**Background**

Installers of data-centre and telecom patch panels have rows of SC simplex cut-outs and want two single-mode links with angled polish through each one. Open ports gather dust and can send laser light at whoever stands in the aisle. We need an LC/APC duplex fibre adapter whose front ports close by themselves.

**Goals**

- Join two pairs of LC plugs with under 0.3 dB loss each, for 500 matings.
- With its plug out, each front port closes over at least 80% of its square bore. This adds less than 1 N to plugging in, and nothing but its mate touches a ferrule's polished end.
- Fit from the front without tools. Release with the fingers behind the panel, under 10 N a side, and draw out forwards.
- Rear ports arrive covered, and the covers pass through the cut-out.
- 500,000 a year, at a factory cost of 0.70 euro or less.

**Constraints**

- Plug side to IEC 61754-20: bores 4.60 to 4.75 mm square at 6.25 mm pitch, mouths 14.6 mm from the optical plane, latch shoulders 9.9 to 10.0 mm from it. Round each ferrule stands a seat 2.87 to 2.97 mm outside, with a 1.4 to 1.5 mm mouth, ending 4.0 to 4.1 mm from the plane.
- Cut-out 13.0 to 13.5 by 9.5 to 10.0 mm, panel 1.2 to 1.7 mm thick. Play along the plugs: 1 mm at most. Neighbours leave 16.5 mm of width in front.
- Loads: 40 N straight pull on one patch cord; 30 N push from a plug that misses its port.
- Indoors, -25 to 70 °C. Whatever stays in service is rated V-0. The body is green, the trade's colour for angled polish.
- We have assembly lines, presses, moulding machines, ultrasonic welding and a toolroom. We buy turned, cold-formed and die-cast parts, springs, ceramics, plating, printing and fasteners. Our moulding fills 0.8 mm walls, and thinner ones only over short spots.

The designer's answer:

**What the cut-out and the plugs leave me**

Most of the outside is settled before I start. The mouths lie 14.6 mm either side of the optical plane, so the body is 29.2 long. The smallest cut-out is 13.0 by 9.5, so I make the body 12.88 by 9.3. Two 4.70 bores at 6.25 pitch then leave 0.97 for each side wall and 1.55 between the ports. Everything that closes, divides and fastens has to live in those two thicknesses.

I put the rear face of the flanges on the optical plane, so the adapter stands equally far out on both sides of the panel's front face. The flanges are 15.0 wide and 2.5 thick.

The main load is 40 N on one cord. The plug's latch passes it to shoulders in the roof, the body passes it to whatever grips the panel, and the pull is off centre. With the port at 3.1 from the middle and the panel's edges about 6.8 out, the nearer side takes 40 × (3.1 + 6.8) / 13.6 = 29 N. I size the fastening for 29 N a side, not 20.

**Closing a port within 1.55 mm**

A door outside the port would need a hand to open it. Doors inside must fold into the middle wall, because the outer walls are too thin and the latch channel occupies the roof. Two moulded doors at our 0.8 minimum come to 1.6 back to back, which is more than the whole wall, before any pin or spring. They would also add several tiny pieces to a 0.70 euro product.

So I use one leaf of 0.05 stainless spring steel 301, folded round a web between the ports. Each side is a flap that runs rearward and curves out across its port at a radius of 6.3, turning 62 degrees. It is hinge, spring and door in one. The plug's inner front corner meets the curve near its root and unrolls it flat against the web. The flap stands further back in front of the ferrule than at that corner, so the polished end should stay clear; I estimate 0.7 mm.

Flattening costs little strain. I form each flap 10 degrees tighter than it sits, so that its tip presses on the outer wall. The free radius is then 5.4, and 0.025 / 5.4 = 0.46%, or 880 MPa; extra-hard 301 yields above 1,300. The unrolling force is EI / 2R². With a 4.4 high flap EI is about 8.7 N·mm², which gives 0.15 N before friction. Flat, the tip stops about 0.2 short of the ferrule's seat.

**Trapping two floating sleeves**

For single-mode loss I buy zirconia split sleeves, 1.62 outside and 6.8 long, and let them float so that the ferrules line up with each other and not with the body. The seat round each sleeve may be 2.97 outside at most. At 2.92 outside and 1.80 inside, its wall is 0.56, too thin for our moulding over a length of 4 mm. So the seats become separate tubes.

There are four to an adapter, two million a year. Turning would cut every one and leave chips and burrs where ferrules pass. Cold forming from brass C260 wire wastes little and suits the cost target. The tubes are identical, each with a lip at its tip to hold the sleeve and a 3.7 collar at the optical plane.

The usual way to get the sleeves in is to split the body at the optical plane and weld it. The weld would then lie in the path of the cord's pull, in walls about 1 mm thick. I keep the housing in one piece and load everything from the front. Two collars lie in one counterbore of the middle wall, and a sleeve holder slides in over them. Its front is the divider between the ports, and it carries the shutter too.

The holder locks with a barb on a spring arm, which snaps into a roof window. The strain on the way in is 1.5 × 1.0 × 0.35 / 6.3² = 1.3%. Such resins break at about 2%, and the arm's root is a notch, so the strain there is to be worked out and the snap tested. Collar thickness will scatter by more than the barb's 0.04 end play, so three crush ribs, 0.2 high, stand under each rear collar and give way until the barb clicks.

**Holding on to the panel**

Moulded catches would be cheapest, but a tongue 6 long and 0.8 thick that moves 0.78 sees 1.5 × 0.8 × 0.78 / 36 = 2.6%. That is too much for a glass-filled plastic, and the catch would open the port's wall. The same tongue in 0.2 spring steel sees 0.65%, or 1,240 MPa, and takes about 5 N to press flat. Only extra-hard strip may bear that, so its temper and set must be settled first.

So a clip of 301 strip wraps the underside and lies flush in pockets 0.2 deep, which leaves 0.78 to 0.80 of side wall behind it, about 0.7 beside the rear latches' roof windows, and 0.4 to 0.5 in spots by the claws' notches and the feet. That is at the edge of what our moulding fills, so filling is to be tested. Claws hook into notches to keep it from dropping off.

A plain prong 2.3 wide and 6 long, free at its tip, would buckle at π²EI / (2L)² = 20 N, below my 29 N. I therefore fork each tongue. The prong stands behind the panel, 1.85 from the flange, while a foot stays inside the cut-out and presses on its edge. The foot keeps the tongue from splaying. With the tip held, the same sum gives 80 N. The feet also centre the body sideways.

**Making it and putting it together**

Housing and holder are injection moulded in PBT-GF30 V0, coloured green in the resin. Slides core the housing's two ends, so its ports only narrow inward, by 0.15 degrees a wall. From 4.70 at the mouth the rear ones reach 4.63 at the bottom and stay in the standard's range. Each latch shoulder lies under a roof window, so a pin can form it. The gate is underneath, ahead of the panel. The holder's blade is 0.8 wide so that it fills.

Shutter and clip are stamped from strip, the clip in a progressive die. The shutter is wound to its curve, stress-relieved on a former and electropolished. The clip is tumbled, because fingers press it. The two rear caps are moulded in a TPE rated V-0 and grip by four squeezed ribs each.

Assembly starts with the housing on its rear end. Into each seat go a tube, tip first, then a sleeve, then a second tube, collar first. The shutter's fold slides up into a slit in the holder, and a lug is staked across the slit's foot. Two dummy plugs lay the flaps flat while the holder is pushed home. The clip goes on from below, spread by ramps on the housing's lower edges, and the caps go in last.

**Where it meets the brief, and where it may not**

The plug interface is met wherever it guides or holds the plug: shoulders at 9.95, seats 2.92 outside with 1.42 mouths, and rear bores 4.63 to 4.70. The seats end at 4.04, but the barb's play alone makes that 4.00 to 4.08; with the collars' scatter, 4.0 to 4.1 isn't shown until the stack is worked out. The front bores are as high as the rear ones. Beside a slim nose of 1.05 they would be 4.95 wide, 0.20 over the limit, so the divider's nose is 1.62 wide at the top and, for draft, 1.56 at the foot. Counting the blade's 0.05 of side play in its slot, the bores there are between (6.25 + 4.70 − 1.62) / 2 − 0.05 = 4.615 and (6.25 + 4.70 − 1.56) / 2 + 0.05 = 4.745 wide. A thicker part of the web, beside the tubes, keeps them at about 4.65 to 4.70 where the plug's end settles. Between the two, with the flap flat, the room widens to 4.81 at most, 0.06 over the limit; that stretch guides nothing, but the miss stays open until the web is thickened or the buyer, still to be asked, allows it. The body passes the smallest cut-out and the 15.0 flanges keep within 16.5. The caps pass through too, at 11.6 wide over the pair and 8.1 high.

Play along the plugs is met: 0.7 in a 1.2 panel, counting the clip's own 0.05 in its pocket. Fitting and release need no tool. The squeeze is about 5 N a side at a tongue's tip, but 7 N from 1 mm behind it and 10 N from 2 mm. Fingers may press further back, so the tongue must be made softer, and the 10 N limit is to be tested.

Closure is met at about 92% of the square bore. It is a barrier, not a seal. The latch channel above the flap stays open, as do the roof windows, so some dust and stray light can pass. Whether that light is safe for eyes is to be worked out from the links' power. The 0.15 N opening force is within 1 N, but friction is still to be tested, and so is the ferrule's clearance.

The 40 N pull is to be tested at both ends. If one latch ear takes it all, the roof in front of its window shears at 40 / (1.96 × 1.7) = 12 MPa, and the clip's edge bears on its pocket with 29 / (6.0 × 0.2) = 24 MPa. The case I trust least is the widest cut-out with the body shoved hard to one side: the far prong then overlaps the panel by only 0.16, and its foot stands clear of the edge. The tongue leans outward, so the pull splays it until the foot meets the edge, 13.5 − 12.88 − 0.40 = 0.22 further out, and from there the 80 N sum stands against 29, but leaves out the lean's bending, which has yet to be added. But a prong bent 1 degree short loses 0.10 of its overlap, and a rounded edge could let it slip before the foot arrives, so the pull is to be tested in that position too. Nothing centres the body vertically, so it can shift 0.7 in the tallest cut-out.

The 30 N push on the divider is to be tested; I estimate 75 MPa there. Loss, 500 matings and the temperature range are to be tested.

The green is met by the mouldings' resin, but V-0 only if its grade is rated at their thinnest walls; that grade is still to be chosen. A cap may stay in an unused rear port, where an ordinary TPE would miss it, so the caps are of a TPE rated V-0 at 0.8. Their walls are 0.85 or more, because the shank stops 0.56 short of the sleeve's seat; a cup reaching over the seat would leave only 0.6. The rated TPE may cost more and grip less, so the grip is to be tested.

The processes suit 500,000 a year, but the cost is not costed, and must be before release. The one-leaf shutter, the cold-formed tubes, the unwelded body and the snap assembly are the choices that serve it.

design.py (build123d, millimetres) builds the pieces and their assembly, and ends with product, the parts list, where each made piece names the folder of its shop programs. Its other words: bodies: what moves as one, the first standing still; joins: how the copies of a body hold; joints: a tree, each at 0 in the pose drawn; holds_by: the pair that keeps a setting, or hand, or load; flexible: thin and springy; stops: copies that meet at the end of a range; order: each copy with the way it comes from, and how far; show: about six seconds of the product at work; set: formed after fitting; comes_out: pulls right out; bends: pressed aside as the other moves; limbs: a latch, tab or flap that bends as part of its piece; yearly: how many are made in a year; spec: the ratings, loads, sizes and flows of such a product; tools: tool points with their payload.

FILE: design.py
"""LC/APC duplex fibre adapter with internal shutters, for an SC simplex panel cut-out."""
from math import atan2, cos, degrees, radians, sin, tan

from build123d import *


# Body: fits an SC simplex cut-out, 13.0 to 13.5 x 9.5 to 10.0. The optical plane is y = 0.
LENGTH, WIDTH, HEIGHT, CORNER, EDGE_R = 29.2, 12.88, 9.3, 0.45, 0.15
END, SIDE = LENGTH / 2, WIDTH / 2
FLANGE_W, FLANGE_T, FLANGE_CHAMFER = 15.0, 2.5, 0.45
LEDGE_Z, SCOOP, SCOOP_R = 6.4, 2.6, 2.3  # room for the plugs' levers
PAD_W, PAD_H, PAD_T = 2.95, 0.9, 0.3
DRAFT, PLAY, FIT = 0.5, 0.03, 0.05  # FIT: the room on each side of a moulded piece

# Ports: LC adapter, IEC 61754-20: 4.60 to 4.75 square, with 0.2 degrees of taper at most
PITCH, PORT, AXIS_Z, PORT_TAPER, PORT_R = 6.25, 4.7, 3.32, 0.15, 0.12
PORT_X, FLOOR, CEILING = (-PITCH / 2, PITCH / 2), AXIS_Z - PORT / 2, AXIS_Z + PORT / 2
NARROWING = END * tan(radians(PORT_TAPER))  # of each wall, from the mouth to the optical plane
KEY_W, KEY_Z = 3.5, 6.6
SPINE_W, SPINE_Z, SPINE_FOOT = 1.6, 8.4, 6.0  # a recess in the front ports' end wall
EAR_W, STEP_Z = 4.55, 7.6
EAR_Z = 6.5  # 0.8 above the port, so that the rail beside the divider fills
LATCH_W, LATCH_MOUTH_Z, LEAD_IN = 2.7, 8.9, 1.6
LATCH_Z = 8.5  # behind its lead-in the roof is 0.8 thick, so that it fills
NOTCH_W, NOTCH_H, NOTCH_DEPTH = 0.5, 1.0, 2.0
SHOULDER, WINDOW_W, WINDOW_L, WINDOW_SPAN, WINDOW_DRAFT = 9.95, 1.3, 3.3, 3.6, 3
WINDOW_END = SHOULDER + (HEIGHT - STEP_Z) * tan(radians(WINDOW_DRAFT))  # on the roof; the latch catches at the step
WALL = 1.1  # from the optical plane to a port's bottom

# Sleeve tubes: LC adapter, 2.87 to 2.97 across, ending 4.0 to 4.1 from the optical plane
# Their wall is too thin to fill in PBT: they are cold-formed to size in brass and trapped by their collars
TUBE_D, TUBE_END, TUBE_CHAMFER, MOUTH_D = 2.92, 4.04, 0.2, 1.42
BORE_D, BORE_END = 1.8, 3.5  # a square lip keeps the sleeve
COLLAR_D, COLLAR_T, TUBE_PLAY = 3.7, 0.3, 0.025
CRUSH_L, CRUSH_W, CRUSH_H, CRUSH_DRAFT = 0.6, 0.3, 0.2, 20  # ribs in the housing, under the rear collars
FUNNEL = 0.3  # leads a leaning sleeve into the bore
SLEEVE_D, SLEEVE_BORE, SLEEVE_L, SLEEVE_SLIT = 1.62, 1.245, 6.8, 0.2  # grips a 1.249 LC ferrule

# Sleeve holder, whose front is the divider
SLOT_BOTTOM, SLOT_TOP, KEEL_Z = 0.65, 8.2, 0.8
SLOT_W, BLADE_W = 0.9, 0.8
NOSE_W = 1.62  # keeps the front ports' mouths within the standard's width, side play included
CROSS_W, CROSS_T = 2.75, 0.28
CATCH_Y, CATCH_W, CATCH_L = -5.1, 1.15, 2.2
NOSE_L, SLIT, WEB_R, GUIDE_L, GUIDE_R = 1.1, 0.45, 0.08, 3.9, 0.55
PLATE_W = 10.4  # leaves room for the gate's stub on its edge
ARM_ROOT, ARM_T, ARM_TIP_T = -11.3, 1.0, 0.9
BARB_H, BARB_L, BARB_LAND, BARB_PLAY = 0.42, 1.6, 0.3, 0.04
INSET = NARROWING + FIT
WEB_BOTTOM, WEB_TOP = FLOOR + INSET, CEILING - INSET

# Shutter
LEAF_T, LEAF_LEG = 0.05, 0.3  # extra-hard foil
FOLD_W, FOLD_H, FOLD_R, FOLD_NOTCH_R = 1.5, 3.6, 0.5, 0.2
FLAP_H, FLAP_TIP_H, FLAP_CORNER = 4.4, 4.2, 0.6
FLAP_R, FLAP_ANGLE = 6.3, 62  # springs back from flat, and lies open short of the sleeve tube
FLAP_PRELOAD = 10  # a free flap curls this much further, so its tip presses on the outer wall
FOLD_Y = NOSE_L + PLAY - END
STAKE_Z = AXIS_Z - FOLD_H / 2 - PLAY  # the fold stands on the stake, which keeps the flaps off the floor
CURVE_Y = FOLD_Y + LEAF_T + FOLD_R + LEAF_LEG


def on_curve(angle):
    """The point of the right flap's face where it has turned out by this angle."""
    return FOLD_W / 2 + FLAP_R * (1 - cos(radians(angle))), CURVE_Y + FLAP_R * sin(radians(angle))


FLAP_L = ((PITCH + PORT) / 2 - PLAY - on_curve(FLAP_ANGLE)[0]) / sin(radians(FLAP_ANGLE))  # the tip rests on the outer wall

# Panel clip: for an SC simplex cut-out in a panel 1.2 to 1.7 thick
CLIP_T, CLIP_R, TONGUE_R, BRIDGE_W, SLIT_W, CLIP_CORNER = 0.2, 0.8, 1.2, 4.0, 0.3, 0.12
CHEEK_L, CHEEK_Z, FRONT_BAR = 10.0, (1.5, 8.7), 0.6
TONGUE_TIP, TONGUE_L, TONGUE_Z, TONGUE_ANGLE = 1.8, 6.0, (3.5, 7.3), 7.5  # its prong stands behind the panel
PRONG_L, FOOT_L, FOOT_W, FOOT_ANGLE = 2.0, 2.8, 1.2, 10  # its foot presses on the cut-out's edge, so it can't splay
CLAW_L, CLAW_W, CLAW_ANGLE, CLAW_CHAMFER = 1.0, 0.9, 25, 0.6  # hooks 0.6 deep into the housing
RELIEF, RAMP_W, RAMP_H = 0.75, 0.8, 1.0  # in the housing: room under a foot, and the ramp that spreads the cheeks
CHEEK_PLAY, CLAW_PLAY = 0.3, 0.15  # under each, so that they drop in while the bridge still has room to arch
CLIP_SIDE, CLIP_Y, TONGUE_ROOT = SIDE - CLIP_T, FIT + CHEEK_L / 2, TONGUE_TIP + TONGUE_L
CLAW_Y = FIT + CHEEK_L + SLIT_W

# Dust cap
HEAD_W, HEAD_TOP = 5.3, 8.8
HEAD_BOTTOM, HEAD_L, HEAD_R, CAP_WALL = 0.7, 4.0, 1.2, 0.9
SHANK, SHANK_L, SHANK_R = 4.6, 10.0, 0.6  # ends short of the sleeve tube, so that no wall is thinner than the TPE's V-0 rating
RIB_D, RIB_L, RIB_CRUSH = 1.4, 4.0, 0.15

MOUTH = Plane((0, -END, 0), x_dir=(-1, 0, 0), z_dir=(0, 1, 0))
ON_BASE, FROM_FACE = (Align.CENTER, Align.MIN), (Align.CENTER, Align.MIN, Align.CENTER)


def make_ports(shuttered):
    """The room of two ports, from the mouth at y = -END inward."""
    deep, seat = END - WALL, END - COLLAR_T + INSET
    channels = [(PORT_X, KEY_W, AXIS_Z, KEY_Z, deep),  # places, width, from z, to z, depth
                (PORT_X, EAR_W, EAR_Z, STEP_Z, END - SHOULDER + WINDOW_L),
                (PORT_X, LATCH_W, AXIS_Z, LATCH_Z, deep)]
    lead_ins = [(x, LATCH_W, LATCH_Z, LATCH_MOUTH_Z) for x in PORT_X]
    if shuttered:  # one room for both ports, with the divider's slot and a rebate for its cross arm
        channels += [([0], PITCH + PORT, FLOOR, CEILING, seat),
                     (PORT_X, SPINE_W, AXIS_Z, SPINE_Z, seat),
                     (PORT_X, KEY_W, AXIS_Z, SPINE_FOOT, seat),
                     ([0], SLOT_W, SLOT_BOTTOM, SLOT_TOP, deep),
                     ([0], PITCH, AXIS_Z, CEILING + CROSS_T + FIT, NOSE_L + INSET)]
        lead_ins += [(0, SLOT_W, SLOT_TOP, HEIGHT - PAD_H)]
    else:  # the rear ports have a wall between them, which the inner ears' channels core out
        channels += [(PORT_X, PORT, FLOOR, CEILING, deep),
                     ([side * (PITCH - EAR_W + LATCH_W) / 2 for side in (-1, 1)], LATCH_W, EAR_Z, STEP_Z, deep)]
    with BuildPart() as room:
        for places, width, low, high, depth in channels:
            height, taper = high - low, depth * tan(radians(PORT_TAPER))
            sideways = 0 if width == SLOT_W else taper  # the divider's slot keeps its width
            with Locations([(x, -END, low + height / 2) for x in places]):
                Wedge(width, depth, height, sideways, taper, width - sideways, height - taper, align=FROM_FACE)
        fillet([edge for edge in room.edges() if edge.bounding_box().min.Y < PLAY - END and abs(edge.tangent_at().Y) > 0.9], PORT_R)
        # a notch at each outer corner of the floor
        with BuildSketch(MOUTH):
            with Locations((0, FLOOR - PLAY)), GridLocations(PITCH + PORT + NOTCH_W - 2 * PORT_R, 0, 2, 1):
                RectangleRounded(NOTCH_W + 2 * PORT_R, NOTCH_H, PORT_R / 2, align=ON_BASE)
        extrude(amount=NOTCH_DEPTH)
        for x, width, roof, mouth in lead_ins:
            with BuildSketch(Plane.YZ.offset(x)):
                Polygon((-END, roof - PORT_R), (SCOOP + LEAD_IN - END, roof - PORT_R), (SCOOP - END, mouth), (-END, mouth), align=None)
            extrude(amount=width / 2 - PLAY, both=True)
    return room.part


def make_windows():
    """The roof windows: two for each plug's latch, and one for the divider's barb."""
    latch_places = [(x + side * WINDOW_SPAN / 2, end * (WINDOW_END - WINDOW_L / 2), HEIGHT) for x in PORT_X for side in (-1, 1) for end in (-1, 1)]
    with BuildPart() as windows:
        for places, width, length, bottom in [(latch_places, WINDOW_W, WINDOW_L, STEP_Z),
                                              ([(0, CATCH_Y + CATCH_L / 2, HEIGHT)], CATCH_W, CATCH_L, SLOT_TOP)]:
            depth = HEIGHT - bottom + EDGE_R
            taper = depth * tan(radians(WINDOW_DRAFT))
            with Locations(places):
                Wedge(width, depth, length, taper, taper, width - taper, length - taper, rotation=(-90, 0, 0), align=FROM_FACE)
        fillet([edge for edge in windows.edges() if abs(edge.tangent_at().Z) > 0.9], EDGE_R)
    return windows.part


def make_clip_seat():
    """The pocket round the sides and the underside in which the clip lies flush."""
    low, high = CHEEK_Z
    claw_x, claw_y = CLIP_SIDE - CLAW_L * sin(radians(CLAW_ANGLE)) - FIT, CLAW_Y + CLAW_L * cos(radians(CLAW_ANGLE)) + 2 * FIT
    with BuildPart() as seat:
        with BuildSketch(Plane.YZ):
            with Locations((CLIP_Y, low - CHEEK_PLAY)):
                RectangleRounded(CHEEK_L + 2 * FIT, high - low + CHEEK_PLAY + FIT, CLIP_CORNER, align=ON_BASE)
            with Locations((CLIP_Y, 0)):
                Rectangle(BRIDGE_W + 4 * FIT, HEIGHT)
        extrude(amount=SIDE)
        with BuildSketch(Plane.XZ):
            with Locations((0, CLIP_T)):
                RectangleRounded(2 * CLIP_SIDE, 2 * HEIGHT, CLIP_R, align=ON_BASE)
        extrude(amount=END, both=True, mode=Mode.SUBTRACT)
        # room under the tongue's foot
        with Locations((SIDE, TONGUE_TIP + PRONG_L - FOOT_L - SLIT_W / 2, TONGUE_Z[1] - FOOT_W / 2)):
            Box(RELIEF, FOOT_L + SLIT_W, FOOT_W + 4 * FIT, align=(Align.MAX, Align.MIN, Align.CENTER))
        # notch for the claw
        with BuildSketch(Plane.XY.offset(high + FIT)):
            Polygon((SIDE, CLAW_Y - 2 * SLIT_W), (SIDE, claw_y), (claw_x, claw_y), (claw_x, claw_y - 3 * FIT),
                    (CLIP_SIDE, CLAW_Y - SLIT_W), (CLIP_SIDE, CLAW_Y - 2 * SLIT_W), align=None)
        extrude(amount=-FIT - CLAW_W - CLAW_PLAY)
        # ramp along the lower edge
        with BuildSketch(Plane.XZ):
            Polygon((SIDE - RAMP_W, 0), (SIDE, 0), (SIDE, RAMP_H), align=None)
        extrude(amount=-claw_y)
        mirror(about=Plane.YZ)
    return seat.part


def make_scoops():
    """What is hollowed out of each end above the ledge."""
    with BuildPart() as scoops:
        with BuildSketch(Plane.YZ):
            with Locations((0, LEDGE_Z)), GridLocations(2 * (END - SCOOP) + HEIGHT, 0, 2, 1):
                RectangleRounded(HEIGHT, HEIGHT, SCOOP_R, align=ON_BASE)
        extrude(amount=WIDTH, both=True)
    return scoops.part


def make_housing():
    scoops = make_scoops()
    hollows = [make_ports(True), make_ports(False).rotate(Axis.Z, 180), make_windows(), make_clip_seat()]
    with BuildPart() as housing:
        with BuildSketch(Plane.XZ):
            RectangleRounded(WIDTH, HEIGHT, CORNER, align=ON_BASE)
        extrude(amount=END, both=True)
        add(scoops, mode=Mode.SUBTRACT)
        fillet([edge for edge in housing.edges() if abs(edge.center().Y) > END - SCOOP - EDGE_R], EDGE_R)
        # flanges, which stop on the panel
        with BuildSketch(Plane.XZ) as flanges:
            Rectangle(FLANGE_W, HEIGHT, align=ON_BASE)
            chamfer(flanges.vertices(), FLANGE_CHAMFER)
        extrude(amount=FLANGE_T)
        # a pad between the latch channels at each end
        with BuildSketch(Plane.XZ) as pad:
            with Locations((0, HEIGHT - PAD_H)):
                Rectangle(PAD_W, PAD_H, align=ON_BASE)
            fillet(pad.vertices().group_by(Axis.Y)[0], EDGE_R)
        extrude(amount=END - SCOOP + PAD_T, both=True)
        fillet([edge for edge in housing.edges() if abs(abs(edge.center().Y) - (END - SCOOP + PAD_T)) < 0.01], PORT_R)
        for hollow in hollows:
            add(hollow, mode=Mode.SUBTRACT)
        # seats for the sleeve tubes, each of which lines up two collars
        with Locations([Plane.XZ * Pos(x, AXIS_Z, COLLAR_T) for x in PORT_X]):
            CounterBoreHole(TUBE_D / 2 + TUBE_PLAY, COLLAR_D / 2 + TUBE_PLAY, 2 * COLLAR_T + CRUSH_H, 2 * WALL)
        # three crush ribs in each seat give way under thick collars until the holder's barb clicks
        with BuildSketch(Plane.XZ.offset(-COLLAR_T - CRUSH_H)):
            with Locations([(x, AXIS_Z) for x in PORT_X]), PolarLocations(TUBE_D / 2 + FIT, 3, start_angle=90):
                Rectangle(CRUSH_L, CRUSH_W, align=(Align.MIN, Align.CENTER))
        extrude(amount=CRUSH_H, taper=CRUSH_DRAFT)
    return housing.part


def make_sleeve_holder(staked=True):
    """As it is after the shutter is staked in, or as moulded."""
    scoops = make_scoops()
    web_h, top, back = WEB_TOP - WEB_BOTTOM, SLOT_TOP - INSET, Plane.XZ.offset(COLLAR_T)
    barb = CATCH_Y + (HEIGHT - SLOT_TOP) * tan(radians(WINDOW_DRAFT)) + BARB_PLAY
    with BuildPart() as web:
        # the guide for the plugs' noses, then the web on which the open flaps lie; the fold seats on its front corners
        for width, length, radius in [(PITCH - PORT + 2 * (NARROWING - TUBE_PLAY), GUIDE_L, GUIDE_R), (FOLD_W - 2 * LEAF_T, END - NOSE_L - SLIT, WEB_R)]:
            with BuildSketch(back):
                with Locations((0, AXIS_Z)):
                    Trapezoid(width, web_h, 90 - DRAFT, rotation=180)
            extrude(amount=length - COLLAR_T)
            fillet(web.faces().sort_by(Axis.Y)[0].edges().sort_by(SortBy.LENGTH)[-2:], radius)
    with BuildPart() as holder:
        # blade: from the keel in the floor's groove up to the spring arm and its barb
        with BuildSketch(Plane.YZ) as blade:
            Polygon((-END, KEEL_Z), (-WALL - INSET, KEEL_Z), (-WALL - INSET, WEB_TOP), (ARM_ROOT, WEB_TOP), (ARM_ROOT, top - ARM_T),
                    (barb + BARB_L, top - ARM_TIP_T), (barb + BARB_L, top), (barb + BARB_LAND, top + BARB_H), (barb, top + BARB_H),
                    (barb, top), (-END, top), align=None)
            fillet(blade.vertices().filter_by_position(Axis.X, ARM_ROOT - PLAY, ARM_ROOT + PLAY), BLADE_W / 2)
        extrude(amount=BLADE_W / 2, both=True)
        add(scoops, mode=Mode.SUBTRACT)
        # nose, in front of the shutter's fold
        with BuildSketch(MOUTH):
            Polygon((0, WEB_BOTTOM), (NOSE_W / 2 - PLAY, WEB_BOTTOM), (NOSE_W / 2, CEILING), (0, CEILING), align=None)
            mirror(about=Plane.YZ)
        extrude(amount=NOSE_L)
        front_edges = holder.faces().sort_by(Axis.Y)[0].edges()
        fillet(front_edges.filter_by_position(Axis.Z, WEB_BOTTOM + PLAY, CEILING - PLAY), PORT_R)
        # cross arm
        with BuildSketch(MOUTH):
            with Locations((0, CEILING)):
                Rectangle(CROSS_W, CROSS_T, align=ON_BASE)
        extrude(amount=NOSE_L)
        # the slit that takes the fold from below
        with BuildSketch(Plane.YZ):
            with Locations((NOSE_L + SLIT - END, 0)):
                Trapezoid(SLIT + 2 * FIT, AXIS_Z + FOLD_H / 2 + FIT, 90 - 2 * DRAFT, 90, align=(Align.MAX, Align.MIN))
        extrude(amount=NOSE_W, both=True, mode=Mode.SUBTRACT)
        add(web.part)
        # a lug under the keel is staked across the slit's foot
        with BuildSketch(Plane.YZ):
            with Locations((NOSE_L + SLIT - END, STAKE_Z if staked else KEEL_Z)):
                Rectangle(SLIT + 2 * FIT, STAKE_Z - FLOOR, align=(Align.MAX if staked else Align.MIN, Align.MAX))
        extrude(amount=BLADE_W / 2, both=True)
        # plate: it slips over the front sleeve tubes and bears on their collars
        with BuildSketch(back), Locations((0, AXIS_Z)):
            RectangleRounded(PLATE_W, web_h, 2 * PORT_R)
            with GridLocations(PITCH, 0, 2, 1):
                Circle(TUBE_D / 2 + TUBE_PLAY, mode=Mode.SUBTRACT)
        extrude(amount=WALL - COLLAR_T)
    return holder.part


def make_shutter():
    """One leaf: a fold round the web, and two flaps that curve out across the ports."""
    slant = radians(FLAP_ANGLE)
    flap_plane = Plane((*on_curve(FLAP_ANGLE), AXIS_Z), x_dir=(sin(slant), cos(slant), 0), z_dir=(cos(slant), -sin(slant), 0))
    with BuildPart() as shutter:
        with BuildSketch(Plane.XY.offset(AXIS_Z)):
            with BuildLine():
                crown = PolarLine((0, FOLD_Y + LEAF_T / 2), FOLD_W / 2 - LEAF_T - FOLD_R, 0)
                fold = JernArc(crown @ 1, crown % 1, FOLD_R + LEAF_T / 2, 90)
                leg = PolarLine(fold @ 1, LEAF_LEG, 90)
                JernArc(leg @ 1, leg % 1, FLAP_R + LEAF_T / 2, -FLAP_ANGLE)
            trace(line_width=LEAF_T)
        extrude(amount=FLAP_H / 2, both=True)
        with BuildSketch(flap_plane) as flap:
            Polygon((0, -FLAP_H / 2), (FLAP_L, -FLAP_TIP_H / 2), (FLAP_L, FLAP_TIP_H / 2), (0, FLAP_H / 2), align=None)
            fillet(flap.vertices().group_by(Axis.X)[-1], FLAP_CORNER)
        extrude(amount=-LEAF_T)
        # the fold is notched above and below
        with BuildSketch(Plane.YZ):
            with Locations((FOLD_Y, AXIS_Z)), GridLocations(0, 2 * FOLD_H, 1, 2):
                RectangleRounded(2 * (LEAF_T + FOLD_R), FOLD_H, FOLD_NOTCH_R)
        extrude(amount=FOLD_W, mode=Mode.SUBTRACT)
        mirror(about=Plane.YZ)
    return shutter.part


def make_panel_clip():
    # a bridge under the body and two cheeks, each with a claw and a forked tongue that rises toward the flange
    middle, (low, high), (bottom, top) = SIDE - CLIP_T / 2, CHEEK_Z, TONGUE_Z
    root, heel = Vector(middle, TONGUE_ROOT), Vector(middle, CLAW_Y)
    rise, dip, hook = (Vector(0, -1).rotate(Axis.Z, angle) for angle in (TONGUE_ANGLE, TONGUE_ANGLE - FOOT_ANGLE, 180 + CLAW_ANGLE))
    fork = root + rise * (TONGUE_L - PRONG_L)
    stem, crotch = [root + (0, SLIT_W), root], fork - rise * SLIT_W
    with BuildPart() as clip:
        # the bent fingers
        for path, z0, z1 in [([*stem, fork + rise * PRONG_L], bottom, top - FOOT_W - SLIT_W),  # prong
                             ([*stem, fork, fork + dip * FOOT_L], top - FOOT_W, top),  # foot
                             ([*stem, crotch], bottom, top),  # the tongue that carries both
                             ([heel - (0, 2 * SLIT_W), heel, heel + hook * CLAW_L], high - CLAW_W, high)]:  # claw
            with BuildSketch(Plane.XY.offset(z0)):
                with BuildLine():
                    FilletPolyline(path, radius=TONGUE_R + CLIP_T / 2)
                trace(line_width=CLIP_T)
            extrude(amount=z1 - z0)
        fillet([edge for edge in clip.edges() if abs(edge.length - CLIP_T) < 0.01 and abs(edge.tangent_at().X) > 0.9
                and (edge.center().Y < fork.Y - SLIT_W or abs(edge.center().Y - crotch.Y) < 0.01)], CLIP_CORNER)
        chamfer(clip.faces().sort_by(Axis.Y)[-1].edges().sort_by(Axis.Z)[-1], CLAW_CHAMFER)
        # cheek
        with BuildSketch(Plane.YZ.offset(CLIP_SIDE)):
            with Locations((CLIP_Y, low)):
                RectangleRounded(CHEEK_L, high - low, CLIP_CORNER, align=ON_BASE)
            with Locations((TONGUE_ROOT + SLIT_W, (bottom + top) / 2)):
                RectangleRounded(TONGUE_ROOT + SLIT_W - FIT - FRONT_BAR, top - bottom + 2 * SLIT_W, CLIP_CORNER,
                                 align=(Align.MAX, Align.CENTER), mode=Mode.SUBTRACT)
        extrude(amount=CLIP_T)
        fillet([edge for edge in clip.edges().filter_by(Axis.X) if abs(edge.center().Y - TONGUE_ROOT - SLIT_W) < 0.01
                and bottom - PLAY < edge.center().Z < top + PLAY], CLIP_CORNER)
        # bridge
        with BuildSketch(Plane.XZ.offset(-CLIP_Y)):
            with BuildLine():
                FilletPolyline((0, CLIP_T / 2), (middle, CLIP_T / 2), (middle, low), radius=CLIP_R + CLIP_T / 2)
            trace(line_width=CLIP_T)
        extrude(amount=BRIDGE_W / 2, both=True)
        mirror(about=Plane.YZ)
    return clip.part

def make_dust_cap():
    """About the port's axis, with its shoulder on y = 0."""
    head_h, head_centre = HEAD_TOP - HEAD_BOTTOM, (0, (HEAD_TOP + HEAD_BOTTOM) / 2 - AXIS_Z)
    with BuildPart() as cap:
        # four ribs, which the port squeezes, on a shank
        with Locations(Plane.XZ), GridLocations(PORT + 2 * RIB_CRUSH - RIB_D, SHANK / 2, 2, 2):
            Cone(RIB_D / 2, RIB_D / 2 - RIB_L * tan(radians(PORT_TAPER)), RIB_L, align=(Align.CENTER, Align.CENTER, Align.MIN))
        chamfer(cap.edges().group_by(Axis.Y)[0], 2 * RIB_CRUSH)
        with BuildSketch(Plane.XZ):
            RectangleRounded(SHANK, SHANK, SHANK_R)
        extrude(amount=SHANK_L, taper=DRAFT)
        chamfer(cap.faces().sort_by(Axis.Y)[0].edges(), TUBE_CHAMFER)
        # head, cored from behind
        with BuildSketch(Plane.XZ), Locations(head_centre):
            RectangleRounded(HEAD_W, head_h, HEAD_R)
        extrude(amount=-HEAD_L, taper=DRAFT)
        with BuildSketch(Plane.XZ.offset(-HEAD_L)), Locations(head_centre):
            RectangleRounded(HEAD_W - 2 * CAP_WALL, head_h - 2 * CAP_WALL, HEAD_R - CAP_WALL)
        extrude(amount=HEAD_L - CAP_WALL, taper=DRAFT, mode=Mode.SUBTRACT)
        with BuildSketch(Plane.XZ.offset(-CAP_WALL)):
            Circle(SHANK / 2 - CAP_WALL)
        extrude(amount=SHANK_L, taper=DRAFT, mode=Mode.SUBTRACT)
    return cap.part


def make_sleeve_tube():
    """Half the room of a split sleeve, from the optical plane along +z."""
    outer, mouth, bore = TUBE_D / 2, MOUTH_D / 2, BORE_D / 2
    with BuildPart() as tube:
        with BuildSketch(Plane.XZ) as section:
            Polygon((bore, FUNNEL), (bore + FUNNEL, 0), (COLLAR_D / 2, 0), (COLLAR_D / 2, COLLAR_T), (outer, COLLAR_T),
                    (outer, TUBE_END), (mouth, TUBE_END), (mouth, BORE_END), (bore, BORE_END), align=None)
            chamfer(section.vertices().group_by(Axis.Y)[-1], TUBE_CHAMFER)
        revolve()
    return tube.part


def make_split_sleeve():
    with BuildPart() as sleeve:
        with BuildSketch(Plane.XZ):
            Circle(SLEEVE_D / 2)
            Circle(SLEEVE_BORE / 2, mode=Mode.SUBTRACT)
            Rectangle(SLEEVE_SLIT, SLEEVE_D, align=ON_BASE, mode=Mode.SUBTRACT)
        extrude(amount=SLEEVE_L / 2, both=True)
    return sleeve.part


if __name__ == "__main__":
    tube, sleeve, cap = make_sleeve_tube(), make_split_sleeve(), make_dust_cap()
    assembly = Compound(children=[
        make_housing(),  # Housing-1
        make_sleeve_holder(),  # Sleeve holder-1
        make_shutter(),  # Shutter-1
        make_panel_clip(),  # Panel clip-1
        *[Location((x, 0, AXIS_Z), (turn, 0, 0)) * tube for turn in (-90, 90) for x in PORT_X],  # Sleeve tube
        *[Location((x, 0, AXIS_Z)) * sleeve for x in PORT_X],  # Split sleeve
        *[Location((x, END, AXIS_Z)) * cap for x in PORT_X],  # Dust cap
    ])

HANDS = {"left": -1, "right": 1}
TIP_Y = on_curve(FLAP_ANGLE)[1] + FLAP_L * cos(radians(FLAP_ANGLE))
SWING = degrees(atan2((PITCH + PORT - FOLD_W) / 2 - PLAY, TIP_Y - CURVE_Y))  # of a flap's tip, from the outer wall to the web
CAP_TRAVEL = SHANK_L + 2

product = {
    "name": "LC/APC duplex adapter with internal shutters",
    "yearly": 500000,
    "pieces": {
        "Housing": {"folder": "housing", "material": "PBT-GF30 V0", "finish": "#6fd232 plastic"},
        "Sleeve holder": {"folder": "sleeve_holder", "material": "PBT-GF30 V0", "finish": "#00b858 plastic", "set": True},
        "Shutter": {"folder": "shutter", "material": "stainless spring steel 301", "finish": "stainless steel", "flexible": True},
        "Panel clip": {"folder": "panel_clip", "material": "stainless spring steel 301", "finish": "stainless steel", "flexible": True},
        "Sleeve tube": {"folder": "sleeve_tube", "material": "brass C260", "finish": "brass"},
        "Dust cap": {"folder": "dust_cap", "material": "TPE V0", "finish": "white plastic"},
        "Split sleeve": {"bought": "zirconia split sleeve for 1.25 ferrules, 1.62 x 6.8", "material": "zirconia", "finish": "white ceramic", "grams": 0.03},
    },
    "bodies": {"adapter": ["Housing-1"], "left cap": ["Dust cap-1"], "right cap": ["Dust cap-2"]},
    "joins": [["Sleeve holder-1", "Shutter-1", "stake"], ["Sleeve holder-1", "Housing-1", "snap"], ["Panel clip-1", "Housing-1", "snap"]],
    "joints": [{"name": f"{hand} cap", "type": "slide", "on": "adapter", "moves": f"{hand} cap", "at": [s * PITCH / 2, END, AXIS_Z],
                "axis": [0, 1, 0], "range": [0, CAP_TRAVEL], "comes_out": True, "holds_by": [f"Dust cap-{n}", "Housing-1"]}
               for n, (hand, s) in enumerate(HANDS.items(), 1)],
    "limbs": [
        *[{"name": f"{hand} flap", "of": "Shutter-1", "box": [[min(0, s * SIDE), CURVE_Y, 0], [max(0, s * SIDE), 0, HEIGHT]],
           "at": [s * FOLD_W / 2, CURVE_Y, AXIS_Z], "axis": [0, 0, s], "range": [0, SWING]} for hand, s in HANDS.items()],
        *[{"name": f"{hand} tongue", "of": "Panel clip-1",
           "box": [[min(s * PITCH / 2, s * WIDTH), FIT + FRONT_BAR + SLIT_W / 2, TONGUE_Z[0] - SLIT_W / 2],
                   [max(s * PITCH / 2, s * WIDTH), TONGUE_ROOT, TONGUE_Z[1] + SLIT_W / 2]],
           "at": [s * CLIP_SIDE, TONGUE_ROOT, sum(TONGUE_Z) / 2], "axis": [0, 0, -s], "range": [0, TONGUE_ANGLE]} for hand, s in HANDS.items()],
    ],
    "stops": [{"joint": f"{hand} flap", "at": 0, "between": [f"{hand} flap", "Housing-1"]} for hand in HANDS],
    "bends": [["Shutter-1", "Sleeve holder-1"]],  # the web flattens an open flap and is also its stop
    "order": [
        {"put": ["Housing-1"]},
        *[{"put": pair, "from": [0, -1, 0], "travel": 20}
          for pair in (["Sleeve tube-1", "Sleeve tube-2"], ["Split sleeve-1", "Split sleeve-2"], ["Sleeve tube-3", "Sleeve tube-4"])],
        {"group": "divider", "steps": [{"put": ["Sleeve holder-1"]}, {"put": ["Shutter-1"], "from": [0, 0, -1], "travel": 7}]},
        {"put": ["@divider"], "from": [0, -1, 0], "travel": 16},  # pushed in by two dummy plugs, which hold the flaps flat
        {"put": ["Panel clip-1"], "from": [0, 0, -1], "travel": 10},
        {"put": ["Dust cap-1", "Dust cap-2"], "from": [0, 1, 0], "travel": CAP_TRAVEL},
    ],
    "show": [
        {"move": {"left tongue": TONGUE_ANGLE, "right tongue": TONGUE_ANGLE}, "seconds": 0.5},
        {"move": {"left tongue": 0, "right tongue": 0}, "seconds": 0.3},
        {"move": {"left cap": CAP_TRAVEL, "right cap": CAP_TRAVEL}, "seconds": 1},
        {"move": {"left flap": SWING}, "seconds": 1.2},
        {"move": {"right flap": SWING}, "seconds": 1.2},
        {"move": {"left flap": 0, "right flap": 0}, "seconds": 1},
        {"move": {"left cap": 0, "right cap": 0}, "seconds": 1},
    ],
    "spec": {
        "size": [LENGTH + HEAD_L, FLANGE_W, HEIGHT], "grams": 4,
        "mates": [["Housing-1", "LC adapter"], ["Housing-1", "SC simplex cut-out"]],
        "swap": {"pull": [0, -1, 0], "grip": "Housing-1", "release": "left tongue", "tools": False},
        "loads": [{"on": "Housing-1", "newtons": 40, "way": [0, -1, 0], "at": [(PITCH + WINDOW_SPAN) / 2, -SHOULDER, STEP_Z]}],
    },
}
